We want a fixed-wing survey drone that takes off and lands vertically, for survey firms, inspection outfits and university labs that buy from our catalogue. They work from gaps in woodland and farm tracks, so there's no runway and no net. It has to stand inside a 3 m square on mown grass or gravel. One person carries it in an estate car, so nothing longer than 1.5 m once it's apart, and puts it together on site with hand keys. Plan on 200 a year. It's a mid-priced product: buyers compare prices, but they won't accept a toy.

It should fly for two hours at 330 W in cruise, no faster than 22 m/s or the pictures smear, and weigh 13 kg at take-off. Control and video need to reach 15 km, with centimetre satellite positioning. Stay at 44.4 V, because that's what our chargers serve. It carries our three-axis camera gimbal: 340 g, four M3 screws at 84 by 24 mm, a 30 mm pilot, 12 V and 8 W, and 120 mm of room below its mounting face. A customer's own sensor of up to 1 kg must fit the same mounting. Dry weather, −10 to 40 °C. All propulsion must stay dead until the very last step, and somebody must be able to kill it from outside without a tool or reaching past a propeller.

We have the usual light-aircraft workshop with machining, routing, laser cutting, sheet forming, welding, painting and assembly. Outside firms do castings, mouldings, printed parts, composites, extrusions, plating and circuit boards.

**Design reasoning**

**1. What two hours and no runway mean**

I size for the 1 kg sensor. My mass estimate is 13.6 kg with the gimbal, so 14.3 kg with the sensor: 140 N.

- Hover: four 406 mm discs have 0.52 m², so ideal power is 140^1.5 / √(2 × 1.225 × 0.52) ≈ 1,470 W. At 60% overall efficiency that is about 2,450 W.
- Cruise: 330 W at 60% efficiency and 20 m/s gives 330 × 0.6 / 20 = 9.9 N of thrust.
- Gust: 3 g, or 421 N of lift.

A pure multicopter would need 4.9 kWh for two hours. At the chosen packs' 195 Wh/kg, that is 25 kg of battery. A wing has to carry the cruise.

**2. Separate rotors for lifting and for cruising**

Tilting rotors would save idle motors. But propellers sized for 35 N each would then share 10 N in cruise, and each tilt joint would carry full hover thrust. I use four fixed lift rotors and one 13.5 × 8 inch pusher. The price is the drag of four stopped propellers.

The lift rotors stand 716 mm apart fore and aft, on two booms under the wings. They lean 7° outward, and diagonal pairs turn alike. The lean gives 0.358 m × sin 7° = 0.044 N m of yaw per newton of thrust, and it adds to the propeller's own 0.023. The rear discs overlap the trailing edge in plan by about 40 mm, so those motors stand on 5 mm risers.

The upright V-tail needs two surfaces and two servos. It plugs into the tail cone, so the booms can end 60 mm beyond their rotors' axes. A tail on the booms would need them about 280 mm longer.

**3. A wing that fits the car**

Span is 2.5 m. A one-piece wing breaks the 1.5 m limit, so each panel slides onto two carbon joiners.

- Area is about 0.71 m² without the tips. At 20 m/s the lift coefficient is 0.81. Stall at a coefficient of 1.2 is about 16.4 m/s.
- At the root seam the joiners take the bending. The outer panel carries 154 N at 389 mm, or 60 N m. The 25 × 22 mm main joiner has a section modulus of 614 mm³, so it sees 98 MPa.
- The main joiner fits with 0.1 mm of play and locates the wing. The 12 mm rear joiner has 0.3 mm and only sets incidence, so the two don't fight.
- Beyond the joiner, a 16 × 14 mm spar tube runs unbroken from root rib to winglet. It sees about 175 MPa if the skins do nothing. The tubes' strength isn't specified, so these margins have to be worked out with their maker.
- One M4 screw locks each wing. A connector at the root mates in the same stroke.

**4. Booms that keep their screws tight**

A front rotor carries 28% of the weight, 39 N, and 1.44 times that at peak torque. Its lever to the nearer boom screw is 279 mm, so the 16 × 16 × 1 mm carbon tube sees 15.7 N m / 283 mm³ = 56 MPa. I count on nothing from the fairing.

Two M5 screws, 166 mm apart, hold each boom. Nylon creeps under preload, so each screw runs in a flanged aluminium sleeve that stands on the boom's brass insert. Tightening torque and thread locking are still to be settled.

**5. Torque needed and torque available**

| Drive | Needs | Has |
|---|---|---|
| Front lift rotor, hover with 1 kg sensor | about 0.9 N m | 0.9 rated, 1.3 peak |
| Pusher in cruise, 280 W at the shaft and 7,000 rpm | 0.38 N m | 1.0 rated |
| Aileron, full dynamic pressure at 30 m/s: 551 Pa × 0.471 m × 0.05² / 2 | 0.32 N m | 0.45 rated, 0.9 peak |
| Ruddervator, same case | 0.13 N m | 0.45 rated |

The motors drive their propellers directly. Servo arm and horn are both 16 mm, so the linkage is one to one. An aileron is 471 mm long and gets a third hinge at mid-span. That hinge locates it lengthwise and leaves 1.2 mm at each end for warming.

**6. Skins at 200 aircraft a year**

Each aircraft has 30 skin pieces, or 6,000 a year. Hand-laid laminate would be lighter and stiffer, but every piece would need lay-up and cure time. Injection tools for 880 mm wing skins don't pay at 200 a year. I vacuum-form polycarbonate: 1.1 mm for the fuselage and 0.8 mm elsewhere. The shells part on flat planes, so each half leaves its mould without undercuts. Thin sheet needs backing, so moulded foam lattices fill the wings and tail. This choice is the main reason for the mass overrun.

**7. Five kilograms of battery, placed for balance**

Two 22.2 V, 22 Ah packs in series give 44.4 V and 977 Wh. They lie in line between plywood keels, from the nose bulkhead to a stop. The balance point then falls near 470 mm behind the nose. The payload hangs at 509 mm, so changing it hardly moves the balance.

Peak current is 4 × 36 + 45 A for the motors plus about 3 A for the rest, 192 A against the packs' 225 A. The main plugs take 150 A continuously and 250 A for a minute, so full power is for short bursts. A short could start a fire, so each pack has a fuse at its plus terminal, inside its case. It is rated at 250 A, above the 225 A that the packs may give, so that no burst of lift motors and pusher blows it, and at 70 V, above the 50.4 V of two full packs. An arming link under the chin breaks the motor supply. It pulls out downward and is reached from ahead of the nose. Autopilot, radio and servos branch off before it, so the aircraft is set up with its motors dead.

**8. Leads that part with the airframe**

Battery leads are 8 AWG and the pusher's feed is 12 AWG. Each lift controller has its own 14 AWG pair, which crosses root and boom on 40 A contacts. The lift controllers sit in the booms behind slotted covers, so the phase leads stay short. Two silicone hoses join the nose probe to the airspeed sensor. Cooling air enters under the nose and leaves under the tail.

**How the families are made**

- Skins, hatches and sills: polycarbonate, vacuum-formed, trimmed where needed and painted. They need open shapes and even walls.
- Keels, frames, root ribs, decks and flat spars: 3 mm birch plywood, laser-cut. The fuselage's pieces slot together and so set their own positions.
- Wing and tail cores: moulded rigid foam with 1° of draft. Control-surface cores: sawn from a constant profile, one for each kind.
- Sockets, hardpoints, tips, horns and covers: sintered PA12, which needs no tools for these angled shapes. The pivot, leg and front tail-pin bores are drilled afterwards.
- Lift motor mounts: milled 6061. Flat metal plates: laser-cut. Tail pins: turned 7075. Legs: bent 6061 tube.
- Bought: carbon tubes, motors, propellers, controllers, servos, packs, avionics and connectors.

**Order of assembly and service**

1. Bond ribs, cores, sleeves and hardpoints into the lower wing and tail skins. Hang the control surfaces, close the panels and fit the servos from below.
2. Bond mounts, saddle and formers to each boom tube. Fit the controllers, close the fairing and fit the lift motors.
3. Slot the fuselage frame together with the joiners in place. Bond it into the lower shell, wire it and close the upper shell.
4. Fit the pusher, power board, autopilot and gimbal. Screw the booms to the wings.
5. On site: joiners, wings, tail panels, propellers, packs, hatches, and the arming link last.

Servos and lift controllers come out from below through screwed covers. The gimbal drops out on four screws.

**Check against the brief**

- 3 m square: met, 2.5 m span and 1.4 m length. Standing and landing on grass and gravel: to be tested.
- 1.5 m packed: met. The fuselage with probe and pusher is 1.36 m, with the joiners drawn out.
- 13 kg: missed. The estimate is 13.6 kg with the gimbal and 14.3 kg with a 1 kg sensor. To lose 1.3 kg, and what the changes below add, the skins must become thin laminate from an outside firm, and the frame and fittings must get lighter too, because the 2.4 m² of skins weigh only about 2.6 kg now. The saving and the price have to be worked out.
- Two hours at 330 W: to be tested. Keeping 20% in reserve and hovering for two minutes leaves 700 Wh, or 2.1 h. But 330 W needs a lift-to-drag ratio of about 14 with four stopped propellers, or 15 once radio and payload take their 16 W. That drag, and the packs' capacity at −10 °C, have to be worked out.
- 22 m/s: met on paper at 20 m/s; to be flown.
- 44.4 V: met in flight, with the two 22.2 V packs in series. Charging them in series needs a lead that joins their charge leads, which isn't in the model yet, and is to be tested.
- Gimbal and 1 kg sensor: the mounting is met, with four M3 at 84 × 24 mm, a 30.3 mm pilot hole, 12 V at 3 A shared with the radio, and 183 mm from face to ground against 120. There are 68 mm under the camera when it looks straight down.
- 15 km and centimetre positioning: the bought radio and receiver are rated for it; to be tested installed.
- One person with hand keys: to be tested. The pusher's nut also needs a 10 mm spanner if its propeller comes off.
- −10 to 40 °C, dry: to be tested.
- Propulsion dead until last, and a kill from outside without a tool: met by the arming link.
- No reaching past a propeller: missed, strictly. The link lies about 0.12 m behind the front discs' leading edges, so the hand goes in between them, through a gap of about 0.6 m. The link must pull out forward, on a rigid handle gripped ahead of both discs; its length and the room in the nose have to be worked out. The model below has none of the changes I name, and all of them must be in it before release.
- Mid-range price: not costed. Parts, tools and labour at 200 a year must be added up.

Weak spots, all open:

- The front lift motors hover at their rating with the heavy sensor. That leaves 1.44 times the hover thrust for gusts, where about twice is usual, and the aircraft could drop on someone. The lift motors must be larger. Each could then draw 2 / 1.44 × 36 = 50 A, so their 40 A contacts at root and boom must be larger too, as must the 90 A plug and socket that feed each wing, and the total must be held within the packs' 225 A; the masses and currents have to be worked out.
- The pusher's disc clears the ground by only 18.5 mm, so its controller parks the blades level for take-off and landing. If parking fails, a blade can strike the ground: the need for longer legs has to be worked out.
- The estimated stability margin is a modest 6 to 8% of chord. It needs a closer calculation, and a larger tail if it shrinks.
- Below the fuses' 250 A, nothing opens the main battery path automatically in flight. The autopilot only watches current and voltage. A fuse that blows stops every motor and servo, and the aircraft comes down out of control. Whether it opens before a shorted 14 AWG lead burns is to be tested. Below 250 A it won't, and such a lead melts at about 170 A. So each motor's feed must have its own fuse, and autopilot and servos a backup battery; both have to be sized.

design.py (build123d, millimetres) builds the pieces and their assembly, and ends with product, the parts list, where each made piece names the folder of its shop programs. Its other words: bodies: what moves as one, the first standing still; joins: how the copies of a body hold; joints: a tree, each at 0 in the pose drawn; loops: pins that close a linkage; cables: drawn only; order: each copy with the way it comes from, and how far; show: about six seconds of the product at work; yearly: how many are made in a year; spec: the ratings, loads, sizes and flows of such a product; drives: what moves each axis; tools: tool points with their payload; balances: it walks, flies, swims or balances. Part 1 of 4:

FILE: design.py
"""Fixed-wing VTOL survey drone: four lift rotors on two booms, a pusher, ailerons, a V-tail and a camera gimbal."""

import math
from bisect import bisect
from dataclasses import dataclass
from functools import cache

from build123d import *


# Body frame: x toward the left wing, y aft from the nose, z up from the plane on which the moulds part.
DATUM = 190  # that plane above the floor

SHELL_WALL = 1.1  # fuselage, hatches and sills
WING_WALL, TAIL_WALL, FLAP_WALL, BOOM_WALL = 0.8, 0.8, 0.8, 0.8
BOND, WIDE_BOND = 0.08, 0.18  # glue line under a skin; the wider one in the tail, the booms and the fuselage's seam
RIM = 0.075  # half the glue line between two half shells
END_GAP = 0.1  # between a skin's end and a bonded fitting
SKIRT = 2  # how far a mould's surface runs past the parting
PLY = 3  # frames, ribs and spars
SEAT_GAP = 0.15  # epoxy each side of what is bonded into a cut or sintered seat
PLY_SLOT = PLY + 2 * SEAT_GAP
TAPE_W, BOOM_TAPE_W, TAPE_T = 25, 10, 0.25  # glass tape laps the seams from inside
TAPES_Y = ((30, 42, 58, 78, 102, 130, 160, 190, 215, 236, 254, 268), (745, 765, 790, 820, 855, 895, 940, 990, 1040, 1085, 1126))  # its sections ahead of and behind the wing
BLUNT = 0.3  # rounding of the trailing edges

# Fuselage: station, half width and crown of the body before it flares into the wings
BODY_ROWS = [(0, 0, 0), (60, 76, 52), (160, 113, 77), (300, 145, 90), (460, 156, 94), (620, 134, 87), (800, 105, 73), (960, 87, 59), (1120, 67, 47), (1270, 37, 31)]
BELLY_ROWS = [(0, 0.48), (400, 0.5), (700, 0.55), (1000, 0.75), (1270, 0.95)]  # depth of the belly over the crown
FLARE = 115  # size of the blend from body to wing
STRAKE, FILLET = 0.11, 0.2  # how tightly it curves at the leading and the trailing edge
ROOT_X = 240  # wing root seam
ROOT_GAP = 0.6
TAIL_END = 1268

# Hatches: front, rear, half width at each, corner radius, and the screws
BATTERY_HATCH = (147, 510, 84, 102, 14, ((53, 497), (-53, 497)))
AVIONICS_HATCH = (643, 870, 85, 71, 10, ((0, 848),))
HATCH_GAP = 0.5
SILL_OUT, SILL_IN = 9, 8  # bonded frame under each opening
TONGUE_BACK, TONGUE_X = 18, 69  # a tongue's pad behind the hatch's front edge; the battery hatch has two

# Wing and tail panels
DROOP = 0.8
TAIL_ROOT, TAIL_DIHEDRAL = (86, 0, 29), 37
WINGLET_ROWS = [(915, 0, 3, 605, 790, 0.078), (944, 5, 15, 623, 797, 0.074), (970, 16, 32, 652, 805, 0.068), (990, 33, 45, 695, 812, 0.062), (1002, 48, 52, 746, 816, 0.06), (1008, 57, 55, 798, 818, 0.06)]  # x, z, cant, leading edge, trailing edge, rise
WINGLET_TOE = 4
TAIL_TIP_ROWS = [(320, 0, 0, 1205, 1340, 0.049), (336, 0, 0, 1224, 1347, 0.045), (347, 0, 0, 1241, 1351, 0.036), (353, 0, 0, 1258, 1353, 0.02)]
TIP_WALL, ROOT_WALL, SPIGOT = 1.1, 1.3, 10
ROOT_RIB_X = 8.5
HARDPOINT_X, HARDPOINT_Y = (237, 261), (401, 611)
TAIL_SPAR = ((58, 1052), (272, 1204))
SPAR_TUBE_D, SPAR_TUBE_L, SPAR_TUBE_END, SPAR_ANGLE = 16, 930, (5, 336, 4), 18.5  # one length from the root rib through the hardpoint into the winglet
SPAR_FORK = (34, 45, 4, 16)  # the tail root's grip on its spar: length before and along it, cheek, height

# Foam cores: lattices that carry the skins on narrow lanes and back their seams
CORE_WEB, CORE_PITCH, CORE_CORNER, CORE_DRAFT = 4.5, 44, 4, 1  # a web at its top, from web to web, the windows' corners and draft
CORE_NOSE, CORE_TAIL, CORE_LAND = 11, 32, 0.9  # solid behind the leading and ahead of the trailing edge; the least depth under the parting
WING_CORE_RIBS, TAIL_CORE_RIBS = (125, 249, 330, 480, 615, 750), (104, 192, 282.5)
INNER_WEBS = ((394, 135), (436, 249), (474.5, 249), (497.5, 249), (542.5, 249), (588, 249), (628, 249))  # station and outer end; they run beside the sleeves and the leads
SERVO_WAYS = ((277.5, 527.5, 66), (321, 565, SPAR_ANGLE))  # x, y and angle of the notches for the aileron's lead

# Wing joint: station, joiner and sleeve diameters of the two carbon tubes
MAIN_TUBE, REAR_TUBE, TUBE_Z = (455, 25, 27), (575, 12, 14), 5
SLEEVE_PLAY = {MAIN_TUBE: 0.1, REAR_TUBE: 0.3}  # the main joiner locates the wing; the rear one only sets its incidence
JOINER_REACH, JOINER_PLAY = 497, 0.5  # from the centreline
LOCK_X, LOCK_Y = 229, 420  # the wing lock's screw
TONGUE_Z, TONGUE_T, TONGUE_W, LOCK_SEAT = 14, 4, 14, 29
LOCK_SPIGOT = (18, 9)  # locates the lock block in the stub rib
PLUG_Y = 520  # root and boom connectors
PLUG_FLANGE, PLUG_PITCH, PLUG_MATED, PLUG_SCREW_L = (53, 12.5), 47, 8.3, 13  # D-sub shell size B, contact layout 9W4
PLUG_BODY, PLUG_CUTOUT = (41.3, 10.7, 4.2), (42.5, 11.5)  # its rear shell, and the panel cut-out for it
PLUG_CONTACTS, CUP_D, CUP_DEEP = (-15.2, -8.3, 8.3, 15.2), 5.5, 12  # size 8 contacts with cups that open sideways; a pair for each lift controller

# Tail joint: station, diameter, inner and outer end of each pin along the panel, then its lock screw's x and the top of its well
FRONT_PIN = (1033, 8, -80, 52, 50, 36)
REAR_PIN = (1140, 8, -80, 4, 43, 25)
TAIL_SCREW_L, TAIL_SCREW_TIP, TAIL_SCREW_SPARE = 20, 1.2, 1.5  # the tip bears on the pin while the head is still this far off its seat
LOCK_PLATE_W, LOCK_PLATE_T, LOCK_ROOF, LOCK_BOSS_L = 9, 5, 5, 13  # each screw's tapped plate, the nylon over it, and the boss that it slides into
PIN_GROOVE_R, PIN_GROOVE_DEPTH, PIN_CHAMFER = 3, 0.6, 0.6  # a shallow round groove
PIN_FLOAT = 1  # the rear pin's bore is this much longer fore and aft, so the front pin alone sets the panel's station
TAIL_BAR_Z, TAIL_BAR_T, TAIL_NOTCH_Z = -10, 6, -11  # each socket's tie bar, and where it laps the tail keels
TAIL_PLUG_Y, TAIL_PLUG_X, TAIL_PLUG_D, TAIL_PLUG_FLAT = 1048, -22, 8, 0.8

# Control surface drives, from the inboard end of each hinge line: x along it, y aft
COVE, FLAP_SPAR_Y = -4.5, -9.5
HORN, HORN_T, END_RIB_T, PIVOT_RIB_T, LINK = 16, 4, 3, 5, 60
SERVO_CASE, SERVO_TOP, SERVO_LUGS = (33, 30, 10), -3.5, ((-20, -27), (-20, 11))
SERVO_BAY = (-45, 14, -96, -40)
BALL_W = 4.4
HINGE_PIN, HINGE_PIN_L, HINGE_PIN_OUT = 2, 16, 6
LUG_T, LUG_PLAY, LUG_EYE, LUG_TENON, MIDDLE_RIB_T = 5, 0.3, 6, 6, 10  # an aileron's middle hinge, which also locates it lengthwise
AILERON_TRAVEL, RUDDERVATOR_TRAVEL = 20, 25

# Booms and lift rotors
BOOM_AT, CANT = (487, 0, -27), 7
ROTOR_Y = (154, 870)
BOOM_MID = sum(ROTOR_Y) / 2
POD_NOSE, POD_W, BOOM_W = 60, 38, 27  # pod beyond its motor, half widths
BOOM_H, BOOM_UNDER, BOOM_FULL = 19, 15, 2.6  # above and below the parting, fullness of the section
POD_TAPER = 100
BOOM_SCREWS = ((433, 13, 50, 45), (599, 17.5, 41, 35))  # station, joint face, head's seat, length
BOOM_SLEEVE_D, BOOM_SLEEVE_BORE, BOOM_SLEEVE_CHAMFER, BOOM_FLANGE_D, BOOM_FLANGE_T = 8, 5.3, 0.3, 10, 2  # a metal sleeve round each screw, flanged under its head
BOOM_TUBE, BOOM_TUBE_TOP, TUBE_SHORT = 16, 3.5, 22  # square carbon tube, its top, its end short of each motor
FORMERS_OUT, ESC_OUT = (156, 262), 209  # from the middle of the boom
ESC_Z, ESC_PLUG, ESC_TIES, TIE_W, TIE_T = 1, (18, 11, 8), 16, 3.6, 1  # a lift controller's height, its plugs, and its two ties each side of its middle
ESC_HATCH, ESC_COVER_T, ESC_SCREW, ESC_BOSS_Z = (38, 102), 1.3, (12.5, 46), -11.5  # under each controller
LEAD_WAY = 14.5  # beside the tube
BOOM_PLUG_Z, PEDESTAL, WING_LEADS_Z = 18, (15, 57), 12.5  # the plug's seat, its size, and the height of the leads in the wing
MOUNT_D, MOUNT_T, MOUNT_REACH, MOUNT_VENT = 44, 4, 58, 12
CHEEK_FROM, CHEEK_T, CHEEK_H, STOP_W, STOP_T = 32, 2.4, 10, 8, 4
MOUNT_BOND, MOUNT_BOLTS_Y, MOUNT_BOLT_Z, MOUNT_BOLT_HOLE = 0.1, (38, 52), -5.5, 3.2  # the glue line over the tube; two bolts cross cheeks and tube
WELL_D, POD_VENT_D = 60, 34  # the vent under each pod
LIFT_MOTOR = (57, 28, 4, 25, 3)  # bell diameter, height to the seat, base thickness, bolt circle, thread
LIFT_PROP = (406, 137, 26, 8, 4)  # 16 x 5.4 inch: diameter, pitch, hub diameter, hub height, bore
LIFT_BLADE = [(0.04, 17, 6), (0.13, 29, 5), (0.24, 41, 3.8), (0.4, 39, 3), (0.6, 34, 2.4), (0.8, 27, 1.8), (0.95, 20, 1.3), (1, 13, 0.9)]  # share of the radius, chord, thickness
CONING, REAR_RISER = 5, 5  # the blade tips' rise; the rear motors stand higher, to clear the wing
PROP_BOLTS, CLAMP_D, CLAMP_T = 12, 21, 2
BLADE_ANGLES = {"front left": 68, "rear left": 133, "front right": 110, "rear right": 10}

# Pusher
CRUISE_MOTOR = (49, 46, 6, 30, 4)
CRUISE_PROP = (343, 203, 24, 12, 6)  # 13.5 x 8 inch
CRUISE_BLADE = [(0.05, 14, 8), (0.16, 18, 7), (0.32, 27, 5), (0.5, 28, 3.6), (0.7, 22, 2.6), (0.9, 13, 1.6), (1, 6, 0.9)]
PUSHER_ANGLE = 42
FIREWALL_Y, FIREWALL_T, PUSHER_MOUNT_T, PUSHER_SCREWS = 1241, 8, 3, (57, 12)

# Fuselage frame
KEEL_X, KEEL_Y, KEEL_TOP = 66, (104, 915), 30
NOSE_FRAME_Y, FRONT_FRAME_Y, REAR_FRAME_Y, LEG_FRAME_Y = 112, 435, 560, 903
STUB_RIB_X = ROOT_X - 2.2
TAIL_KEEL_TOP = ((930, 17), (1010, -4))  # the tail keels' top falls between these
TAIL_KEEL_TABS = ((-10, 20), (-23, 8))  # height and size of their tenons in the leg bulkhead and the firewall
BATTERY_TRAY = (NOSE_FRAME_Y + PLY / 2, 354, -27, (212, 250, 332))  # front, rear, height, tabs
BEARER_W, BEARER_TAB, BEARER_Z = 18, 12, 14.5  # the power board stands on two of these
AVIONICS_DECK = (645, 755, 21.5, (665, 735))
GIMBAL_TRAY = (472, 546, -5.5, (488, 530))
TAB = 20

# Legs
LEG_D, LEG_WALL, LEG_TOP, LEG_BEND, LEG_TURN, LEG_FOOT = 12, 1.5, 13, 36, 50, 20
LEG_Y, LEG_SCREW_Z = 320, 2
FOOT_R, FOOT_OUT, FOOT_STEM = 7.5, 4, 14  # a rubber plug in each leg: its ball, how far that stands out, and its stem
SOCKET, SOCKET_BOSS, SOCKET_FORK = (17.6, 22, 26), 5, 45
TAIL_KEEL_X = SOCKET[1] / 2 + SEAT_GAP + PLY / 2  # the tail keels hold the rear socket between them

# Probe and antennas
PITOT_OUT, PITOT_D, PITOT_SHANK, PITOT_IN, PITOT_TUBE, PITOT_TIP = 43, 9, 7, 16, 4, 3
PITOT_RELIEF, PITOT_RELIEF_L = 5, 39  # the bore is wider behind the bonded length, and leads the static pressure aft
STATIC_AT, STATIC_D, STATIC_X, STATIC_END = 21, 1, 7, 34  # four static holes ahead of the nose, and the nose block's nipple
PUCK_Y, PUCK_D, PUCK_H, PUCK_SEAT = 609, 42, 15, (90, 36, 46, 8)  # seat: height, boss, flange, stud
AERIAL_Y, AERIAL_H, AERIAL_BASE, AERIAL_SEAT = 923, 197, 11, (63, 12, 22, 6)
AERIAL_SPIGOT, SEAT_T = (7, 10), 9  # the rod is pressed onto its base

# Equipment
# Balance point y = 470 with the gimbal and 472 with the full payload; the neutral point, fuselage included, is at 492 to 498, a margin of 6 to 8 % of the 331 mean chord
BATTERY, BATTERY_PLAY, STRAP_W, STRAP_T = (126, 116, 76), 0.3, 20, 1.2  # two packs in line, between the nose bulkhead and the stop
PACKS_Y = [BATTERY_TRAY[0] + BATTERY_PLAY + BATTERY[1] / 2 + k * (BATTERY[1] + BATTERY_PLAY) for k in (0, 1)]
STOP_Y = PACKS_Y[1] + BATTERY[1] / 2 + BATTERY_PLAY + PLY / 2
BOARD, BOARD_CORNER, BOARD_Y, BOARD_HOLES, STANDOFF = (126, 100, 2.4), 4, 434, (115, 90), 10
MAIN_PORTS = {"J1": (32, -37), "J2": (-12, -37), "J3": (-38, -2)}  # rear pack, front pack, arming loop
POWER_PORTS = {"J4": (-6, -4), "J5": (19, -4), "J6": (44, -4)}  # cruise, right wing, left wing
SIGNAL_PORTS = {"J7": (0, 42), "J8": (-30, 39), "J9": (37, 42), "J10": (24, 42)}  # autopilot, servo regulator, radio, gimbal
MAIN_PLUG = ((35, 17, 14), 17, 8.2, 16)  # socket, pitch of the poles, hole for each, height of the plug
XT90 = ((21, 10.5, 12), 11, 5.2, 14)
ARMING_AT, ARMING_WALL, ARMING_SEAT = (-35, 70, -7), 3, 9  # the arming socket's face, in a well under the chin
AUTOPILOT, AUTOPILOT_Y, PAD_T = (45, 95, 17), 700, 3
CRUISE_ESC, RECEIVER, RADIO, REGULATOR = (34, 72, 15), (30, 50, 13), (38, 70, 16), (28, 52, 13)
SIDE_BAY_Y, RECEIVER_Y, SIDE_BAY_Z = 198, 278, 4  # on the keels' outer faces, beside the packs
LIFT_ESC = (22, 56, 9)
AIRSPEED, AIRSPEED_Y = (20, 18, 10), 145
COMPASS, COMPASS_Y = (20, 20, 8), 736  # on the left keel, 150 and more from any power lead or motor
SAFETY_Y, SAFETY_D, SAFETY_NECK, SAFETY_DEEP = 75, 8, 1.25, 18  # the safety button, beside the arming link
GIMBAL_Y, GIMBAL_BOLTS, GIMBAL_PILOT, GIMBAL_DROP, GIMBAL_HOLE = 509, (84, 24), 30, 85, 80  # between the spars, close to the balance point
INLET_Y, INLET = 101, (50, 14)  # cooling air enters under the nose
OUTLET_Y, OUTLET = 992, (44, 18)  # and leaves under the tail

BASE = (Align.CENTER, Align.CENTER, Align.MIN)
HANG = (Align.CENTER, Align.CENTER, Align.MAX)


# ---------------------------------------------------------------- The outer form
# A form gives the square of the skin's height over the parting at x, y: side 1 above, -1 below. It is negative outside the rim.

def sin(angle):
    return math.sin(math.radians(angle))


def cos(angle):
    return math.cos(math.radians(angle))


def tan(angle):
    return math.tan(math.radians(angle))


def faired(rows):
    """A smooth curve through (station, value) rows, straight beyond them."""
    xs, vs = zip(*rows)
    rates = [(b - a) / (q - p) for (p, a), (q, b) in zip(rows, rows[1:])]
    slopes = [(r * (c - b) + s * (b - a)) / (c - a) for r, s, a, b, c in zip(rates, rates[1:], xs, xs[1:], xs[2:])]
    slopes = [1.5 * rates[0] - slopes[0] / 2, *slopes, 1.5 * rates[-1] - slopes[-1] / 2]

    def value(x):
        k = bisect(xs, x) - 1
        if not 0 <= k < len(rates):
            k = max(k, 0)
            return vs[k] + slopes[k] * (x - xs[k])
        h = xs[k + 1] - xs[k]
        t = (x - xs[k]) / h
        return (1 - t) ** 2 * ((1 + 2 * t) * vs[k] + t * h * slopes[k]) + t * t * ((3 - 2 * t) * vs[k + 1] + (t - 1) * h * slopes[k + 1])

    return value


def aerofoil(y, front, rear, rise):
    """The NACA four-digit thickness law, rise x chord high."""
    chord, ahead, behind = rear - front, max(front - y, 0), max(y - rear, 0)
    s = min(max((y - front) / chord, 0), 1)
    high = rise * chord * (2.969 * s ** 0.5 - 1.26 * s - 3.516 * s ** 2 + 2.843 * s ** 3 - 1.036 * s ** 4)
    return high ** 2 + BLUNT * chord * s * (1 - s) - ((2.969 * rise) ** 2 * chord + BLUNT + STRAKE * ahead) * ahead - (BLUNT + FILLET * behind) * behind


@dataclass(frozen=True)
class Panel:
    """A straight-tapered flying surface in its own frame: x out from the root, y aft, z up from the chord plane."""
    front: float  # leading edge at the root
    rear: float  # trailing edge at the root
    front_sweep: float
    rear_sweep: float
    rise: float  # upper surface over the chord
    under: float  # lower surface over the upper
    span: float  # to the tip fitting
    flap_start: float
    flap_chord: float  # behind the hinge line
    flap_nose: float  # radius
    hinge_z: float
    play: float  # at each end of the control surface, enough for 70 K of warming
    wall: float
    bond: float

    def edges(self, x):
        return self.front + x * tan(self.front_sweep), self.rear + x * tan(self.rear_sweep)

    def __call__(self, x, y, side):
        return aerofoil(y, *self.edges(x), self.rise) * (1 if side > 0 else self.under ** 2)

    @property
    def hinge(self):
        return Location((self.flap_start, self.edges(self.flap_start)[1] - self.flap_chord / cos(self.rear_sweep), self.hinge_z), (0, 0, self.rear_sweep))

    @property
    def flap_length(self):
        return math.floor((self.span - self.flap_start - 1 - 8 * sin(self.rear_sweep)) / cos(self.rear_sweep))

    @property
    def flap_lean(self):
        return Rot(-math.degrees(math.atan2(self.hinge_z, self.flap_chord)), 0, 0)


WING = Panel(280, 677, 19.5, 7, 0.08, 0.5, 880, 410, 50, 6.5, 2.3, 1.2, WING_WALL, BOND)
TAIL = Panel(961, 1211, 37, 22, 0.05, 1, 295, 38, 42, 5.6, 0, 0.6, TAIL_WALL, WIDE_BOND)

crown = faired([(y, top ** 2) for y, _, top in BODY_ROWS])
slimness = faired([(y, top / half if half else BODY_ROWS[1][2] / BODY_ROWS[1][1]) for y, half, top in BODY_ROWS])
belly = faired(BELLY_ROWS)


def fuselage(x, y, side):
    """An elliptical body that flares into the wing roots."""
    body, wing = crown(y) - (slimness(y) * x) ** 2, WING(abs(x) - ROOT_X, y, 1)
    both = max(body, wing) + max(1 - abs(body - wing) / FLARE ** 2, 0) ** 3 * FLARE ** 2 / 6
    return both if side > 0 else both * (WING.under + (belly(y) - WING.under) * (1 - (x / ROOT_X) ** 2) ** 2) ** 2


def normal(form, x, y, side):
    here, step = form(x, y, side), 0.01
    way = ((here - form(x + step, y, side)) / step, (here - form(x, y + step, side)) / step, side * 2 * math.sqrt(max(here, 0)))
    return [k / math.hypot(*way) for k in way]


def height(form, x, y, side, depth=0.0):
    """Distance from the parting to the surface that lies depth under the outside."""
    u = v = 0.0
    for _ in range(8 if depth else 0):
        nx, ny, _ = normal(form, x + u, y + v, side)
        u, v = depth * nx, depth * ny
    square = form(x + u, y + v, side)
    return math.sqrt(square) - math.sqrt(max(depth ** 2 - u * u - v * v, 0)) if square > 0 else -1.0


def last(holds, start, end):
    """How far from start toward end a condition holds."""
    if holds(end):
        return end
    for _ in range(26):
        middle = (start + end) / 2
        start, end = (middle, end) if holds(middle) else (start, middle)
    return start


def spread(start, end, count):
    return [start + (end - start) * (1 - cos(180 * k / count)) / 2 for k in range(count + 1)]


def spline(points):
    return Edge.make_spline([Vector(*p) for p in points], parameters=list(range(len(points))))


def closed(first, second):
    """Two curves that run the same way, joined at both ends."""
    return Wire([first, Edge.make_line(first @ 1, second @ 1), second, Edge.make_line(second @ 0, first @ 0)])


def arch(form, x, side, depth):
    """The skin's line from leading to trailing rim at x."""
    middle = sum((WING if form is fuselage else form).edges(0 if form is fuselage else x)) / 2
    edge = WIDE_BOND / 2 if form is fuselage else RIM / 3
    ends = [last(lambda y: height(form, x, y, side, depth) > edge, middle, middle + far) for far in (-600, 1000)]
    ys = spread(*ends, 36 if form is fuselage else 24)
    return spline([(x, y, side * (edge if y in (ys[0], ys[-1]) else height(form, x, y, side, depth))) for y in ys])


def stations(form):
    """Where the sections stand; they run on past the skin's ends."""
    more = 30
    if form is fuselage:
        half = [*range(0, 140, 5), *range(140, ROOT_X + more + 1, 10)]
        return [-x for x in half[:0:-1]] + half
    return [-more + (form.span + 2 * more) * k / 3 for k in range(4)]


@cache
def skin(form, side, outer, inner):
    """The half shell between two depths under the outside."""
    with BuildPart() as half:
        add(Solid.make_loft([closed(arch(form, x, side, outer), arch(form, x, side, inner)) for x in stations(form)]))
        if form is fuselage:
            Box(2 * ROOT_X, 3 * TAIL_END, 2 * DATUM, mode=Mode.INTERSECT)
        else:
            split(bisect_by=Plane.XY.offset(side * RIM), keep=Keep.TOP if side > 0 else Keep.BOTTOM)
            split(bisect_by=Plane.YZ)
            split(bisect_by=Plane.YZ.offset(form.span), keep=Keep.BOTTOM)
    return half.part


@cache
def pattern(form, side, depth, xs):
    """The solid half body from which a mould is taken."""
    curves = [arch(form, x, side, depth) for x in xs]
    return Solid.make_loft([closed(c, Edge.make_line(*(Vector(p.X, p.Y, -side * SKIRT) for p in (c @ 0, c @ 1)))) for c in curves])


def upright(x, y, angle):
    """A plane that stands on the parting through x, y and runs at that angle from x."""
    return Plane((x, y, 0), x_dir=(cos(angle), sin(angle), 0), z_dir=(sin(angle), -cos(angle), 0))


def rib_plane(x):
    return upright(x, 0, 90)


def frame_plane(y):
    return upright(0, y, 0)


def spar_plane(ends):
    (x0, y0), (x1, y1) = ends
    return upright(x0, y0, math.degrees(math.atan2(y1 - y0, x1 - x0)))


def flap_spar_plane(panel):
    at = (panel.hinge * Pos(0, FLAP_SPAR_Y)).position
    return upright(at.X, at.Y, panel.rear_sweep)


def under_skin(form):
    return SHELL_WALL + BOND if form is fuselage else form.wall + form.bond


def room(form, plane, s, side, depth, thick):
    """Free height at s along a plate that stands on the plane."""
    (ox, oy, _), (dx, dy, _) = plane.origin, plane.x_dir
    return min(height(form, ox + s * dx + t * dy, oy + s * dy - t * dx, side, depth) for t in {-thick / 2, thick / 2})


def profile(form, plane, start, end, depth=None, thick=PLY, land=2, count=24):
    """The outline, in the plane's own coordinates, of a plate that fills the room from start to end and stops where only land is left."""
    depth = under_skin(form) if depth is None else depth
    ends = [last(lambda s: room(form, plane, s, -1, depth, thick) > land, (start + end) / 2, far) for far in (start, end)]
    return closed(*(spline([(s, side * room(form, plane, s, side, depth, thick), 0) for s in spread(*ends, count)]) for side in (1, -1)))


def core(form, planes, start, end, depth=None, land=1):
    """The solid that fills the room between some planes."""
    return Solid.make_loft([plane.location * profile(form, plane, start, end, depth, 0, land) for plane in planes])


def on_skin(x, y, side=1):
    """A place on the fuselage's back or belly, z pointing out."""
    way = Vector(*normal(fuselage, x, y, side))
    return Plane((x, y, side * height(fuselage, x, y, side)), x_dir=Vector(0, 1, 0).cross(way), z_dir=way).location


def other_side(place):
    """The same place on the right of the aircraft."""
    (x, y, z), plane = place.position, Plane(place)
    (ax, ay, az), (nx, ny, nz) = plane.x_dir, plane.z_dir
    return Plane((-x, y, z), x_dir=(ax, -ay, -az), z_dir=(-nx, ny, nz)).location


def flat(place):
    """The same place on the parting."""
    return Pos(0, 0, -place.position.Z) * place


def handed(part):
    with BuildPart() as other:
        mirror(part, about=Plane.YZ)
    return other.part


# The left side's frames in the body frame
WING_AT = Location((ROOT_X + ROOT_GAP, 0, 0), (0, DROOP, 0))
TAIL_AT = Location(TAIL_ROOT, (0, -TAIL_DIHEDRAL, 0))
BOOM = Location(BOOM_AT, (0, CANT, 0))
BOOM_IN_WING = WING_AT.inverse() * BOOM
ALONG_X, ALONG_Y, OVER = Rot(0, 90, 0), Rot(-90, 0, 0), Rot(0, 180, 0)  # turn a piece's z to +x, to +y and to -z
ACROSS = Rot(0, 0, 90)  # turns a piece's x to +y
SPAR_LINE = Pos(SPAR_TUBE_END) * Rot(0, 0, SPAR_ANGLE)  # in the wing's frame, x along the spar tube

LEG_X = STUB_RIB_X - PLY / 2 - SOCKET[0] / 2
LEGS = [Pos(LEG_X, LEG_Y), Pos(-LEG_X, LEG_Y) * Rot(0, 0, 180), Pos(0, LEG_FRAME_Y + PLY / 2 + SOCKET[0] / 2) * Rot(0, 0, -90)]  # x points at the frame that carries it
TAIL_HOLES = [(FRONT_PIN[0], FRONT_PIN[1] + 1), (TAIL_PLUG_Y, TAIL_PLUG_D + 1), (REAR_PIN[0], REAR_PIN[1] + 1)]
SHELL_HOLES = [(0, PUCK_Y, PUCK_SEAT[1] + 0.6), (0, AERIAL_Y, AERIAL_SEAT[1] + 0.6), *((s * x, y, d) for s in (1, -1) for x, y, d in [(LOCK_X, LOCK_Y, 8.5), *((pin[4], pin[0], 7) for pin in (FRONT_PIN, REAR_PIN))])]


# ---------------------------------------------------------------- Fuselage skins

def hatch_outline(hatch, grow=0.0, opening=False):
    front, rear, w_front, w_rear, radius, screws = hatch
    back = screws[0][1] - SILL_IN - 1 if opening else rear + grow
    corners = [(w_front + (w_rear - w_front) * (y - front) / (rear - front) + grow, y) for y in (front - grow, back)]
    with BuildSketch() as outline:
        Polygon(*corners, *((-x, y) for x, y in corners[::-1]), align=None)
        fillet(outline.vertices(), max(radius + grow, 5))
    return outline.sketch


def upper_openings():
    with BuildSketch() as openings:
        for hatch in (BATTERY_HATCH, AVIONICS_HATCH):
            add(hatch_outline(hatch))
        for x, y, d in SHELL_HOLES:
            with Locations((x, y)):
                Circle(d / 2)
    return openings.sketch


def lower_openings():
    with BuildSketch() as openings:
        with Locations(*LEGS):
            Circle(LEG_D / 2 + 0.4)
        with Locations((0, GIMBAL_Y)):
            Circle(GIMBAL_HOLE / 2)
            RectangleRounded(GIMBAL_BOLTS[0] + 14, GIMBAL_BOLTS[1] + 14, 6)
        with Locations(ARMING_AT[:2]):
            RectangleRounded(MAIN_PLUG[0][1] + 2, MAIN_PLUG[0][0] + 2, 2)
        with Locations((0, INLET_Y)):
            SlotOverall(*INLET)
        with Locations((0, OUTLET_Y)):
            SlotOverall(*OUTLET, rotation=90)
        with Locations((0, SAFETY_Y)):
            Circle(SAFETY_D / 2 + 0.25)
    return openings.sketch


def half_shell(side, openings):
    with BuildPart() as shell:
        add(skin(fuselage, side, 0, SHELL_WALL))
        split(bisect_by=Plane.XZ.offset(-TAIL_END), keep=Keep.TOP)
        extrude(openings, amount=DATUM, both=True, mode=Mode.SUBTRACT)
        with Locations(ALONG_Y):
            Cylinder(PITOT_SHANK / 2 + 0.2, PITOT_IN, mode=Mode.SUBTRACT)
    return shell.part


def make_upper_shell():
    with BuildPart() as shell:
        add(half_shell(1, upper_openings()))
        for y, d in TAIL_HOLES:  # for the tail's pins and plugs
            place = TAIL_AT * Pos(0, y) * ALONG_X
            with Locations(place, other_side(place)):
                Cylinder(d / 2, 50, align=HANG, mode=Mode.SUBTRACT)
    return shell.part


def make_lower_shell():
    return half_shell(-1, lower_openings())


def hatch_plan(hatch):
    with BuildSketch() as plan:
        add(hatch_outline(hatch, -HATCH_GAP))
        with Locations(*hatch[5]):
            Circle(2, mode=Mode.SUBTRACT)
    return plan.sketch


def sill_plan(hatch):
    with BuildSketch() as plan:
        add(hatch_outline(hatch, SILL_OUT))
        add(hatch_outline(hatch, -SILL_IN, opening=True), mode=Mode.SUBTRACT)
        with Locations(*hatch[5]):
            Circle(2.5, mode=Mode.SUBTRACT)
    return plan.sketch


def trimmed(plan, depth):
    with BuildPart() as piece:
        add(skin(fuselage, 1, depth, depth + SHELL_WALL))
        extrude(plan, amount=DATUM, mode=Mode.INTERSECT)
    return piece.part


def make_battery_hatch():
    return trimmed(hatch_plan(BATTERY_HATCH), 0)


def make_avionics_hatch():
    return trimmed(hatch_plan(AVIONICS_HATCH), 0)


def make_battery_sill():
    return trimmed(sill_plan(BATTERY_HATCH), under_skin(fuselage))


def make_avionics_sill():
    return trimmed(sill_plan(AVIONICS_HATCH), under_skin(fuselage))


def tape_section(y):
    """The tape's section square to the left rim at y."""
    x = last(lambda x: fuselage(x, y, 1) > 0, 0, ROOT_X)
    nx, ny, _ = normal(fuselage, x, y, 1)
    plane, faces = upright(x, y, math.degrees(math.atan2(-ny, -nx))), []
    for depth in (SHELL_WALL + WIDE_BOND, SHELL_WALL + WIDE_BOND + TAPE_T):
        rim = last(lambda s: room(fuselage, plane, s, -1, depth, 0) > 0.02, TAPE_W, 0)
        for side in (1, -1):
            end = last(lambda s: math.hypot(s - rim, room(fuselage, plane, s, side, depth, 0)) < TAPE_W / 2, rim, 2 * TAPE_W)
            steps = [rim + (end - rim) * (k / 5) ** 2 for k in range(1, 6)]
            faces.append(spline([(rim, 0, 0), *((s, side * room(fuselage, plane, s, side, depth, 0), 0) for s in steps)]))
    return plane.location * Wire([*faces, *(Edge.make_line(outer @ 1, inner @ 1) for outer, inner in zip(faces[:2], faces[2:]))])


@cache
def seam_tape(ys):
    with BuildPart() as tape:
        add(Solid.make_loft([tape_section(y) for y in ys]))
    return tape.part


def make_left_nose_tape():
    return seam_tape(TAPES_Y[0])


def make_right_nose_tape():
    return handed(seam_tape(TAPES_Y[0]))


def make_left_cone_tape():
    return seam_tape(TAPES_Y[1])


def make_right_cone_tape():
    return handed(seam_tape(TAPES_Y[1]))


# ---------------------------------------------------------------- Wing and tail skins

def servo_opening(grow=0.0):
    x0, x1, y0, y1 = SERVO_BAY
    with BuildSketch() as opening:
        with Locations(((x0 + x1) / 2, (y0 + y1) / 2)):
            RectangleRounded(x1 - x0 - 6 + 2 * grow, y1 - y0 - 6 + 2 * grow, 3 + grow)
    return opening.sketch


def flap_notch(panel):
    with BuildSketch() as notch:
        with Locations((-panel.play - 0.3, COVE)):
            RectangleRounded(panel.flap_length + 50, panel.flap_chord + 20, 2, align=(Align.MIN, Align.MIN))
    return flat(panel.hinge) * notch.sketch


def panel_openings(panel, side):
    with BuildSketch() as openings:
        add(flap_notch(panel))
        if side < 0:
            add(flat(panel.hinge) * servo_opening())
        if panel is WING:
            for y, face, seat, _ in BOOM_SCREWS:
                with Locations(((BOOM_IN_WING * Pos(0, y, seat if side > 0 else face - 2)).position.X, y)):
                    Circle(5.8 if side > 0 else 6.5)
            if side < 0:
                with Locations(((BOOM_IN_WING * Pos(0, 0, BOOM_PLUG_Z - 6)).position.X, PLUG_Y)):
                    RectangleRounded(PEDESTAL[0] + 3, PEDESTAL[1] + 3, 2)  # for the boom's plug
    return openings.sketch


@cache
def panel_skin(panel, side):
    with BuildPart() as sheet:
        add(skin(panel, side, 0, panel.wall))
        extrude(panel_openings(panel, side), amount=50, both=True, mode=Mode.SUBTRACT)
    return sheet.part


def make_left_upper_wing_skin():
    return panel_skin(WING, 1)


def make_right_upper_wing_skin():
    return handed(panel_skin(WING, 1))


def make_left_lower_wing_skin():
    return panel_skin(WING, -1)


def make_right_lower_wing_skin():
    return handed(panel_skin(WING, -1))


def make_left_upper_tail_skin():
    return panel_skin(TAIL, 1)


def make_right_upper_tail_skin():
    return handed(panel_skin(TAIL, 1))


def make_left_lower_tail_skin():
    return panel_skin(TAIL, -1)


def make_right_lower_tail_skin():
    return handed(panel_skin(TAIL, -1))


def tip_section(panel, x, z, cant, front, rear, rise, wall=0.0):
    """An aerofoil that leans by cant and toes out as it leans; with wall, the hollow in it."""
    ys = spread(front + 3 * wall, rear - 16 * wall, 16)
    curves = []
    for side, share in ((1, 1), (-1, panel.under)):
        highs = [max(share * math.sqrt(max(aerofoil(y, front, rear, rise), 0)) - wall, 0.3 * wall) for y in ys[1:-1]]
        highs = [side * h - (rear - y) * tan(WINGLET_TOE) * sin(cant) for y, h in zip(ys, [0, *highs, 0])]
        curves.append(spline([(x - h * sin(cant), y, z + h * cos(cant)) for y, h in zip(ys, highs)]))
    return Wire(curves)


def straight_row(panel, x):
    return (x, 0, 0, *panel.edges(x), panel.rise)


def spar_seat():
    with BuildPart() as seat:
        add(core(WING, [rib_plane(WING.span + x) for x in (0.5 - SPIGOT, SPIGOT + 2)], *WING.edges(WING.span - 30), under_skin(WING) + 0.1))
        with Locations(SPAR_LINE * Pos(SPAR_TUBE_L)):
            Box(100, SPAR_TUBE_D + 5, 2 * SPAR_TUBE_D, mode=Mode.INTERSECT)
    return seat.part


@cache
def tip_fitting(panel):
    """A hollow tip on a spigot, with the control surface's outer pivot."""
    rows = WINGLET_ROWS if panel is WING else TAIL_TIP_ROWS
    end, (front, rear) = panel.flap_length + panel.play, panel.edges(panel.span)
    with BuildPart() as root_room:
        with Locations((panel.span + END_GAP, (front + rear) / 2)):
            Box(60, 400, 60, align=(Align.MAX, Align.CENTER, Align.CENTER))
        with Locations(panel.hinge * Pos(end, COVE + 0.3)):
            Box(60, 80, 70, align=(Align.MIN, Align.MIN, Align.CENTER), mode=Mode.SUBTRACT)
    with BuildPart() as spigot:
        add(core(panel, [rib_plane(panel.span + x) for x in (-SPIGOT, 2)], front - 20, rear))
        with Locations(panel.hinge * Pos(end, FLAP_SPAR_Y - PLY)):
            Box(200, 100, 60, align=(Align.CENTER, Align.MIN, Align.CENTER), mode=Mode.SUBTRACT)
    with BuildPart() as tip:
        add(Solid.make_loft([tip_section(panel, *row) for row in [straight_row(panel, panel.span - 28), straight_row(panel, panel.span), *rows]]))
        add(root_room.part, mode=Mode.SUBTRACT)
        add(spigot.part)
        add(Solid.make_loft([tip_section(panel, *row, TIP_WALL) for row in [straight_row(panel, panel.span + 4), *rows[:-2]]]), mode=Mode.SUBTRACT)
        add(core(panel, [rib_plane(panel.span + x) for x in (-SPIGOT - 1, 7)], front - 20, front + 0.55 * (rear - front), under_skin(panel) + TIP_WALL), mode=Mode.SUBTRACT)  # lets the powder out
        if panel is WING:  # a seat for the spar tube's end
            add(spar_seat())
            with Locations(SPAR_LINE * ALONG_X):
                Cylinder(SPAR_TUBE_D / 2 + SEAT_GAP, SPAR_TUBE_L + SEAT_GAP, align=BASE, mode=Mode.SUBTRACT)
        with Locations(panel.hinge * Pos(end - 1) * ALONG_X):
            Cylinder(HINGE_PIN / 2 + 0.1, HINGE_PIN_OUT + 2, align=BASE, mode=Mode.SUBTRACT)
    return tip.part


def make_left_winglet():
    return tip_fitting(WING)


def make_right_winglet():
    return handed(tip_fitting(WING))


def make_left_tail_tip():
    return tip_fitting(TAIL)


def make_right_tail_tip():
    return handed(tip_fitting(TAIL))


def flatted(grow=0.0):
    """The section of a tail plug or its socket; the flat clocks it."""
    with BuildSketch() as section:
        Circle(TAIL_PLUG_D / 2 + grow)
        split(bisect_by=Plane.XZ.offset(TAIL_PLUG_FLAT - TAIL_PLUG_D / 2 - grow))
    return section.sketch


@cache
def make_left_tail_root():
    """Fairs the panel to the tail cone, carries its pins and plug, and ties the front pin to the spar."""
    cone = Pos(0.4) * TAIL_AT.inverse() * core(fuselage, [frame_plane(y) for y in range(910, 1240, 25)], -120, 120, 0, 0.5)
    pin_y, pin_out, (before, along, cheek, high) = FRONT_PIN[0], FRONT_PIN[3], SPAR_FORK
    with BuildPart() as root:
        add(Solid.make_loft([tip_section(TAIL, *straight_row(TAIL, x)) for x in (-52, -END_GAP)]))
        add(core(TAIL, [rib_plane(x) for x in (-2, SPIGOT - 2)], TAIL.front - 20, REAR_PIN[0] + 12))
        add(core(TAIL, [rib_plane(x) for x in (SPIGOT - 3, pin_out + 3)], pin_y - 6, pin_y + 6, under_skin(TAIL) + 0.6))
        add(cone, mode=Mode.SUBTRACT)
        add(core(TAIL, [rib_plane(x) for x in (-45, -2)], REAR_PIN[0] + 7, TAIL.rear, ROOT_WALL), mode=Mode.SUBTRACT)
        for start, end in ((TAIL.front - 40, pin_y - 7), (TAIL_PLUG_Y + 6, REAR_PIN[0] - 6)):  # hollow round the pins
            add(core(TAIL, [rib_plane(x) for x in (-45, -2)], start, end, ROOT_WALL), mode=Mode.SUBTRACT)
            add(core(TAIL, [rib_plane(x) for x in (-3, SPIGOT - 1)], start, end - 1, under_skin(TAIL) + ROOT_WALL), mode=Mode.SUBTRACT)
        with Locations(spar_plane(TAIL_SPAR).location * Pos(along)):
            Box(before + along, high, PLY_SLOT + 2 * cheek, align=(Align.MAX, Align.CENTER, Align.CENTER))
            Box(along + SEAT_GAP, high, PLY_SLOT, align=(Align.MAX, Align.CENTER, Align.CENTER), mode=Mode.SUBTRACT)
        for y, d, _, out, *_ in (FRONT_PIN, REAR_PIN):
            with Locations(Pos(out, y) * ALONG_X):
                Cylinder(d / 2 + SEAT_GAP, 110, align=HANG, mode=Mode.SUBTRACT)
        extrude(Pos(0, TAIL_PLUG_Y) * ALONG_X * flatted(SEAT_GAP), amount=-50, mode=Mode.SUBTRACT)  # the plug stops on the seat's floor
        with Locations(Pos(0, TAIL_PLUG_Y) * ALONG_X):
            Cylinder(2.8, 2 * SPIGOT, mode=Mode.SUBTRACT)
    return root.part


def make_right_tail_root():
    return handed(make_left_tail_root())


# ---------------------------------------------------------------- Foam cores

@cache
def core_blank(panel):
    """Fills a panel's skins from root to tip."""
    xs = [panel.span * k / 3 for k in range(4)]
    return Solid.make_loft([rib_plane(x).location * profile(panel, rib_plane(x), *panel.edges(x), thick=0, land=CORE_LAND, count=30) for x in xs])


def core_reach(panel):
    """The windows' top and depth, and the room that they leave there round a fitting."""
    top = math.ceil(panel.rise * (panel.rear - panel.front))
    deep = top * (1 + panel.under)
    return top, deep, deep * tan(CORE_DRAFT) + SEAT_GAP


def core_windows(panel, webs, ribs, root, seats):
    """The open lanes between webs (place, length) and ribs, and the room for the fittings; all as seen from above."""
    _, _, grow = core_reach(panel)
    x0, x1, y0, y1 = SERVO_BAY
    hinge_line, corner = flat(panel.hinge), (Align.MIN, Align.MIN)
    bay, flap_at = hinge_line * Pos((x0 + x1) / 2, (y0 + y1) / 2), (-panel.play - PIVOT_RIB_T - grow, FLAP_SPAR_Y - PLY / 2 - grow)
    with BuildSketch() as lanes:
        chords = [(x, *panel.edges(x)) for x in (-20, panel.span + 20)]
        Polygon(*((x, front + CORE_NOSE / cos(panel.front_sweep)) for x, front, _ in chords), *((x, rear - CORE_TAIL) for x, _, rear in chords[::-1]), align=None)
        with Locations(hinge_line * Pos(flap_at) * Pos(-CORE_WEB * (panel is WING), -CORE_WEB)):
            Rectangle(panel.span, 100, align=corner, mode=Mode.SUBTRACT)
        if panel is WING:  # a wall round the servo's box
            with Locations(bay):
                Rectangle(x1 - x0 + 2 * (grow + CORE_WEB), y1 - y0 + 2 * (grow + CORE_WEB), mode=Mode.SUBTRACT)
        for x in ribs:
            with Locations((x, panel.front)):
                Rectangle(CORE_WEB, 500, align=(Align.CENTER, Align.MIN), mode=Mode.SUBTRACT)
        for place, long in webs:
            with Locations(place):
                Rectangle(long, CORE_WEB, align=(Align.MIN, Align.CENTER), mode=Mode.SUBTRACT)
    with BuildSketch() as windows:
        for lane in lanes.faces():
            if 2 * lane.area / lane.outer_wire().length > CORE_CORNER + 2:  # a sliver stays solid
                add(offset(offset(lane, -CORE_CORNER, mode=Mode.PRIVATE), CORE_CORNER, mode=Mode.PRIVATE))
        with Locations(bay):
            RectangleRounded(x1 - x0 + 2 * grow, y1 - y0 + 2 * grow, 5)
        for place, long, wide in seats:
            with Locations(place):
                Rectangle(long + 2 * grow, wide + 2 * grow)
    with BuildSketch() as ends:
        for x, side in ((root + grow, Align.MAX), (panel.span - SPIGOT - grow, Align.MIN)):
            with Locations((x, panel.front - 40)):
                Rectangle(40, 600, align=(side, Align.MIN))
    with BuildSketch() as flap:
        with Locations(hinge_line * Pos(flap_at)):
            Rectangle(panel.flap_length + 60, 100, align=corner)
        with Locations(hinge_line * Pos(flap_at[0], y1 - 1)):
            Rectangle(PIVOT_RIB_T + 2 * grow, -y1, align=corner)
    return [*windows.faces(), *ends.faces(), *flap.faces()]


def core_cuts(panel, windows, grooves=()):
    """What the mould's upper half takes out of the blank; a groove is a place whose x runs along it, a length and a width."""
    (top, deep, _), cuts = core_reach(panel), []
    for window in windows:
        with BuildPart() as peg:
            extrude(window, amount=deep, taper=CORE_DRAFT)
            mirror(about=Plane.XY.offset(top / 2), mode=Mode.REPLACE)
        cuts.append(peg.part)
    for place, long, wide in grooves:
        r, flare = wide / 2 + SEAT_GAP, top * tan(CORE_DRAFT)
        with BuildPart() as tongue:
            with BuildSketch(Plane(place * Plane.YZ.location)):
                Circle(r)
                Polygon((-r, 0), (r, 0), (r + flare, top), (-r - flare, top), align=None)
            extrude(amount=long)
        cuts.append(tongue.part)
    return cuts


@cache
def wing_core_cuts():
    (x0, x1), (y0, y1), root = HARDPOINT_X, HARDPOINT_Y, ROOT_RIB_X + PLY / 2
    offsets = [SPAR_TUBE_D / 2 + 1.5 * CORE_WEB + CORE_PITCH * k for k in range(6)]
    starts = [-30, *(((x0 + x1) / 2 - SPAR_TUBE_END[0] + off * sin(SPAR_ANGLE)) / cos(SPAR_ANGLE) for off in offsets[1:])]
    webs = [(flat(SPAR_LINE) * Pos(start, off), SPAR_TUBE_L + 50) for start, off in zip(starts, offsets)] + [(Pos(-30, y), end + 30) for y, end in INNER_WEBS]
    seats = [(Pos((x0 + x1) / 2, (y0 + y1) / 2), x1 - x0, y1 - y0), (Pos(root, PLUG_Y), 12, PLUG_PITCH + 10)]
    sleeves = [(WING_AT.inverse() * Pos(ROOT_X + 20, y, TUBE_Z), x0 - 20, sleeve) for y, _, sleeve in (MAIN_TUBE, REAR_TUBE)]
    leads = [(Pos(20, PLUG_Y, 13), x0 - 40, 36), *((Pos(x, y, 6) * Rot(0, 0, angle), 20, 10) for x, y, angle in SERVO_WAYS), (WING.hinge * Pos(SERVO_BAY[0] - 9, -LINK - 8), 10, 6)]
    return core_cuts(WING, core_windows(WING, webs, WING_CORE_RIBS, root, seats), [(SPAR_LINE, SPAR_TUBE_L, SPAR_TUBE_D), *sleeves, *leads])


@cache
def tail_core_cuts():
    line, long = spar_plane(TAIL_SPAR).location * Rot(-90, 0, 0), math.dist(*TAIL_SPAR)
    angle = line.orientation.Z
    webs = [(line * Pos((TAIL_CORE_RIBS[0] - TAIL_SPAR[0][0] + off * sin(angle)) / cos(angle), off), long + 60) for off in (CORE_PITCH - 4, 2 * CORE_PITCH - 8)]
    seats = [(line * Pos(long / 2), long, PLY), (line * Pos(), 2 * SPAR_FORK[1], PLY_SLOT + 2 * SPAR_FORK[2]), (Pos(0, TAIL.rear), 2 * (TAIL_CORE_RIBS[0] - CORE_WEB), 130)]
    return core_cuts(TAIL, core_windows(TAIL, webs, TAIL_CORE_RIBS, SPIGOT - 2, seats))


def foam_core(panel, cuts):
    with BuildPart() as foam:
        add(core_blank(panel))
        add(cuts, mode=Mode.SUBTRACT)
    return foam.part


@cache
def make_left_wing_core():
    return foam_core(WING, wing_core_cuts())


def make_right_wing_core():
    return handed(make_left_wing_core())


@cache
def make_left_tail_core():
    return foam_core(TAIL, tail_core_cuts())


def make_right_tail_core():
    return handed(make_left_tail_core())


# ---------------------------------------------------------------- Control surfaces

def wedge(panel, depth=0.0, short=0):
    """A control surface's section about its hinge line, depth under the outside and stopped short of its edge."""
    apex = panel.flap_chord + 5
    slope = math.degrees(math.asin(panel.flap_nose / apex))
    nose, tail = panel.flap_nose - depth, min(apex - depth / sin(slope) - short, panel.flap_chord)
    edge = max((apex - depth / sin(slope) - tail) * tan(slope), 0)
    with BuildSketch() as section:
        with BuildLine():
            front = ThreePointArc((nose * sin(slope), nose * cos(slope)), (-nose, 0), (nose * sin(slope), -nose * cos(slope)))
            Polyline(front @ 1, *([(tail, -edge), (tail, edge)] if edge > 0.01 else [(tail, 0)]), front @ 0)
        make_face()
    return section.sketch


def flap_bays(panel):
    """The length of each skinned bay, and where its middle lies on the hinge line; an aileron has two."""
    start, end = HORN_T, panel.flap_length - END_RIB_T
    if panel is TAIL:
        return end - start - 2 * END_GAP, [(start + end) / 2]
    long = (end - start - MIDDLE_RIB_T) / 2
    return long - 2 * END_GAP, [start + long / 2, end - long / 2]


AILERON_MIDDLE = sum(flap_bays(WING)[1]) / 2


def flap_skin(panel):
    with BuildPart() as sheet:
        with BuildSketch(Plane.YZ):
            add(wedge(panel))
            add(wedge(panel, FLAP_WALL), mode=Mode.SUBTRACT)
        extrude(amount=flap_bays(panel)[0] / 2, both=True)
        split(bisect_by=Plane.XY.offset(RIM))
    return sheet.part


def make_aileron_skin():
    return flap_skin(WING)


def make_ruddervator_skin():
    return flap_skin(TAIL)


def flap_filling(panel):
    return wedge(panel, FLAP_WALL + BOND, short=5)


def flap_core_length(panel):
    return math.floor(flap_bays(panel)[0] - 2 * SPIGOT - 0.5)


def flap_core(panel):
    with BuildPart() as foam:
        extrude(Plane.YZ * flap_filling(panel), amount=flap_core_length(panel) / 2, both=True)
    return foam.part


def make_aileron_core():
    return flap_core(WING)


def make_ruddervator_core():
    return flap_core(TAIL)


def flap_rib(panel, thick):
    """Closes an end of a control surface and holds its hinge pin."""
    with BuildPart() as rib:
        extrude(Plane.YZ * wedge(panel), amount=thick)
        extrude(Plane.YZ * flap_filling(panel), amount=thick + SPIGOT)
        with Locations(ALONG_X):
            Cylinder(HINGE_PIN / 2 + SEAT_GAP, HINGE_PIN_L - HINGE_PIN_OUT, align=BASE, mode=Mode.SUBTRACT)
    return rib.part


def make_aileron_end_rib():
    return flap_rib(WING, END_RIB_T)


def make_ruddervator_end_rib():
    return flap_rib(TAIL, END_RIB_T)


def make_aileron_middle_rib():
    """Joins the aileron's two bays; the hinge lug swings in a pocket in its nose"""
    eye = LUG_EYE / 2 + 0.6
    with BuildPart() as rib:
        extrude(Plane.YZ * wedge(WING), amount=MIDDLE_RIB_T / 2, both=True)
        extrude(Plane.YZ * flap_filling(WING), amount=MIDDLE_RIB_T / 2 + SPIGOT, both=True)
        with BuildSketch(Plane.YZ):
            Circle(eye)
            nose = [(eye * sin(30), eye * cos(30)), (-2 * WING.flap_nose, eye / cos(30) + 2 * WING.flap_nose * tan(30))]
            Polygon(*nose, *((y, -z) for y, z in nose[::-1]), align=None)
        extrude(amount=LUG_T / 2 + LUG_PLAY, both=True, mode=Mode.SUBTRACT)
        with Locations(Pos(-HINGE_PIN_L / 2) * ALONG_X):
            Cylinder(HINGE_PIN / 2 + SEAT_GAP, 2 * HINGE_PIN_L, align=BASE, mode=Mode.SUBTRACT)
    return rib.part


def make_hinge_lug():
    """Its tenon is bonded into the aileron's spar"""
    face = FLAP_SPAR_Y + PLY / 2
    with BuildPart() as lug:
        with BuildSketch(Plane.YZ):
            with Locations(((face - PLY) / 2, 0)):
                Rectangle(PLY - face, LUG_TENON)
            Circle(LUG_EYE / 2)
            Circle(HINGE_PIN / 2 + 0.1, mode=Mode.SUBTRACT)
        extrude(amount=LUG_T / 2, both=True)
        with Locations((0, face + BOND)):
            Box(LUG_T + 14, 1.1, LUG_TENON + 3, align=(Align.CENTER, Align.MIN, Align.CENTER))
    return lug.part

@cache
def horn_rib(panel):
    with BuildPart() as rib:
        add(panel.flap_lean * flap_rib(panel, HORN_T))
        with BuildSketch(Plane.YZ):
            Polygon((-0.5, -3), (-0.5, -HORN / 2 - 0.5), (-3.2, -HORN + 1.4), (3.2, -HORN - 1.4), (13, -3), align=None)
            with Locations((0, -HORN)):
                Circle(3.5)
                Circle(1.5, mode=Mode.SUBTRACT)
        extrude(amount=HORN_T)
    return rib.part


def make_left_aileron_horn():
    return horn_rib(WING)


def make_right_aileron_horn():
    return handed(horn_rib(WING))


def make_left_ruddervator_horn():
    return horn_rib(TAIL)


def make_right_ruddervator_horn():
    return handed(horn_rib(TAIL))


# ---------------------------------------------------------------- Booms

def boom_section(wide, share, wall):
    """The fairing's outline across the boom; share is how much of its full height it has."""
    points = []
    for a in range(90, 450, 15):
        reach = (abs(cos(a)) ** BOOM_FULL + abs(sin(a)) ** BOOM_FULL) ** (-1 / BOOM_FULL)
        points.append(Vector(wide * reach * cos(a), share * ((BOOM_H if sin(a) > 0 else BOOM_UNDER) - wall) * reach * sin(a)))
    return Wire([Edge.make_spline(points, periodic=True, parameters=list(range(len(points) + 1)))])


def boom_body(wall):
    """The fairing with a pod at each end, about the boom's axis."""
    half = BOOM_MID - ROTOR_Y[0]
    rows = [(half + (POD_NOSE - wall) * cos(a), (POD_W - wall) * sin(a), sin(a) ** 0.8) for a in (4, 12, 22, 34, 47, 61, 75, 90)]
    rows += [(half - POD_TAPER * k / 5, BOOM_W + (POD_W - BOOM_W) * (1 + cos(36 * k)) / 2 - wall, 1) for k in range(1, 6)]
    rows += [(half - POD_TAPER - out, BOOM_W - wall, 1) for out in (22, 50, 90, 150, 220)]
    rows = [(BOOM_MID - out, *rest) for out, *rest in rows] + [(BOOM_MID + out, *rest) for out, *rest in rows[::-1]]
    return Solid.make_loft([frame_plane(y).location * boom_section(wide, share, wall) for y, wide, share in rows])


@cache
def boom_form(side, wall):
    """The upper half is hollowed to the wing's underside."""
    with BuildPart() as form:
        add(boom_body(wall))
        if side > 0:
            add(Pos(0, 0, -0.2 - wall) * BOOM_IN_WING.inverse() * pattern(WING, -1, 0, (200, 300)), mode=Mode.SUBTRACT)
    return form.part


def boom_openings(side):
    with BuildSketch() as openings:
        with Locations(*[(0, y) for y in ROTOR_Y]):
            Circle((WELL_D if side > 0 else POD_VENT_D) / 2)
        if side > 0:
            with Locations(*[(0, screw[0]) for screw in BOOM_SCREWS]):
                Circle(6.2)
            with Locations((0, PLUG_Y)):
                RectangleRounded(PEDESTAL[0] + 1.5, PEDESTAL[1] + 2, 2)
        else:
            with Locations((0, BOOM_MID)):
                with GridLocations(0, 2 * ESC_OUT, 1, 2):
                    RectangleRounded(*ESC_HATCH, 3)
    return openings.sketch


@cache
def boom_shell(side):
    with BuildPart() as shell:
        add(boom_form(side, 0))
        add(boom_form(side, BOOM_WALL), mode=Mode.SUBTRACT)
        split(bisect_by=Plane.XY.offset(side * RIM), keep=Keep.TOP if side > 0 else Keep.BOTTOM)
        extrude(boom_openings(side), amount=2 * BOOM_H, both=True, mode=Mode.SUBTRACT)
    return shell.part


def make_left_boom_top():
    return boom_shell(1)


def make_right_boom_top():
    return handed(boom_shell(1))


def make_boom_bottom():
    return boom_shell(-1)


def boom_inside(depth):
    """The straight part's section, depth under the outside."""
    return Face(boom_section(BOOM_W - depth, 1, depth))


def make_boom_tape():
    with BuildPart() as tape:
        with BuildSketch(Plane.XZ):
            add(boom_inside(BOOM_WALL + WIDE_BOND))
            add(boom_inside(BOOM_WALL + WIDE_BOND + TAPE_T), mode=Mode.SUBTRACT)
            Rectangle(2 * BOOM_W, BOOM_TAPE_W, align=(Align.MIN, Align.CENTER), mode=Mode.INTERSECT)
        extrude(amount=FORMERS_OUT[1], both=True)
    return tape.part


# ---------------------------------------------------------------- Propellers, legs, probe and antennas

def propeller(sizes, blade, coning=0):
    """Two twisted blades on a hub that stands on z = 0; it turns anticlockwise as seen from +z and blows toward -z."""
    diameter, pitch, hub_d, hub_h, bore = sizes
    chord, thick = (faired([(row[0], row[k]) for row in blade]) for k in (1, 2))
    sections = []
    for share in (blade[0][0] + (1 - blade[0][0]) * k / 20 for k in range(21)):
        r = share * diameter / 2
        angle = math.degrees(math.atan(pitch / (2 * math.pi * r))) * math.tanh((share / 0.21) ** 2)
        plane = Plane((r, 0, hub_h / 2 + coning * share ** 2), x_dir=(0, cos(angle), sin(angle)), z_dir=(1, 0, 0))
        points = [plane.from_local_coords((chord(share) / 2 * cos(a), thick(share) / 2 * sin(a), 0)) for a in range(0, 360, 30)]
        sections.append(Wire([Edge.make_spline(points, periodic=True, parameters=list(range(13)))]))
    with BuildPart() as prop:
        Cylinder(hub_d / 2, hub_h, align=BASE, rotation=(0, 0, 90))
        with PolarLocations(0, 2):
            add(Solid.make_loft(sections))
        Hole(bore / 2 + 0.05)
        if sizes is LIFT_PROP:
            with GridLocations(0, PROP_BOLTS, 1, 2):
                Hole(1.55)
    return prop.part


def make_anticlockwise_propeller():
    return propeller(LIFT_PROP, LIFT_BLADE, CONING)


def make_clockwise_propeller():
    return handed(make_anticlockwise_propeller())


def make_pusher_propeller():
    """It turns clockwise as seen from behind, so its nut is a locknut."""
    return propeller(CRUISE_PROP, CRUISE_BLADE)


LEG_STRAIGHT = round(LEG_TOP + DATUM - LEG_BEND * sin(LEG_TURN) - (LEG_FOOT + FOOT_OUT) * cos(LEG_TURN) - FOOT_R, 1)
LEG_END = Pos(LEG_BEND, 0, LEG_TOP - LEG_STRAIGHT) * Rot(0, -LEG_TURN, 0) * Pos(-LEG_BEND, 0, -LEG_FOOT) * OVER  # z points out of the tube


def make_leg():
    with BuildPart() as leg:
        with BuildLine(Plane.XZ):
            post = Line((0, LEG_TOP), (0, LEG_TOP - LEG_STRAIGHT))
            knee = JernArc(post @ 1, post % 1, LEG_BEND, LEG_TURN)
            Line(knee @ 1, knee @ 1 + (knee % 1) * LEG_FOOT)
        with BuildSketch(Plane.XY.offset(LEG_TOP)):
            Circle(LEG_D / 2)
            Circle(LEG_D / 2 - LEG_WALL, mode=Mode.SUBTRACT)
        sweep()
        with Locations(Pos(0, 0, LEG_SCREW_Z) * ALONG_X):
            Cylinder(1.6, 2 * LEG_D, mode=Mode.SUBTRACT)
    return leg.part


def make_foot():
    with BuildPart() as foot:
        with Locations((0, 0, FOOT_OUT)):
            Sphere(FOOT_R)
        split(bisect_by=Plane.XY)
        Cylinder(LEG_D / 2 - LEG_WALL + 0.1, FOOT_STEM, align=HANG)
        chamfer(foot.edges().sort_by(Axis.Z)[0], 1)
    return foot.part


PITOT_PROFILE = [(PITOT_D / 2 - 1.5, PITOT_OUT), (PITOT_D / 2 - 0.5, PITOT_OUT - 4), (PITOT_D / 2, 2), (PITOT_SHANK / 2, 2), (PITOT_SHANK / 2, 0.5 - PITOT_IN), (PITOT_SHANK / 2 - 0.5, -PITOT_IN)]
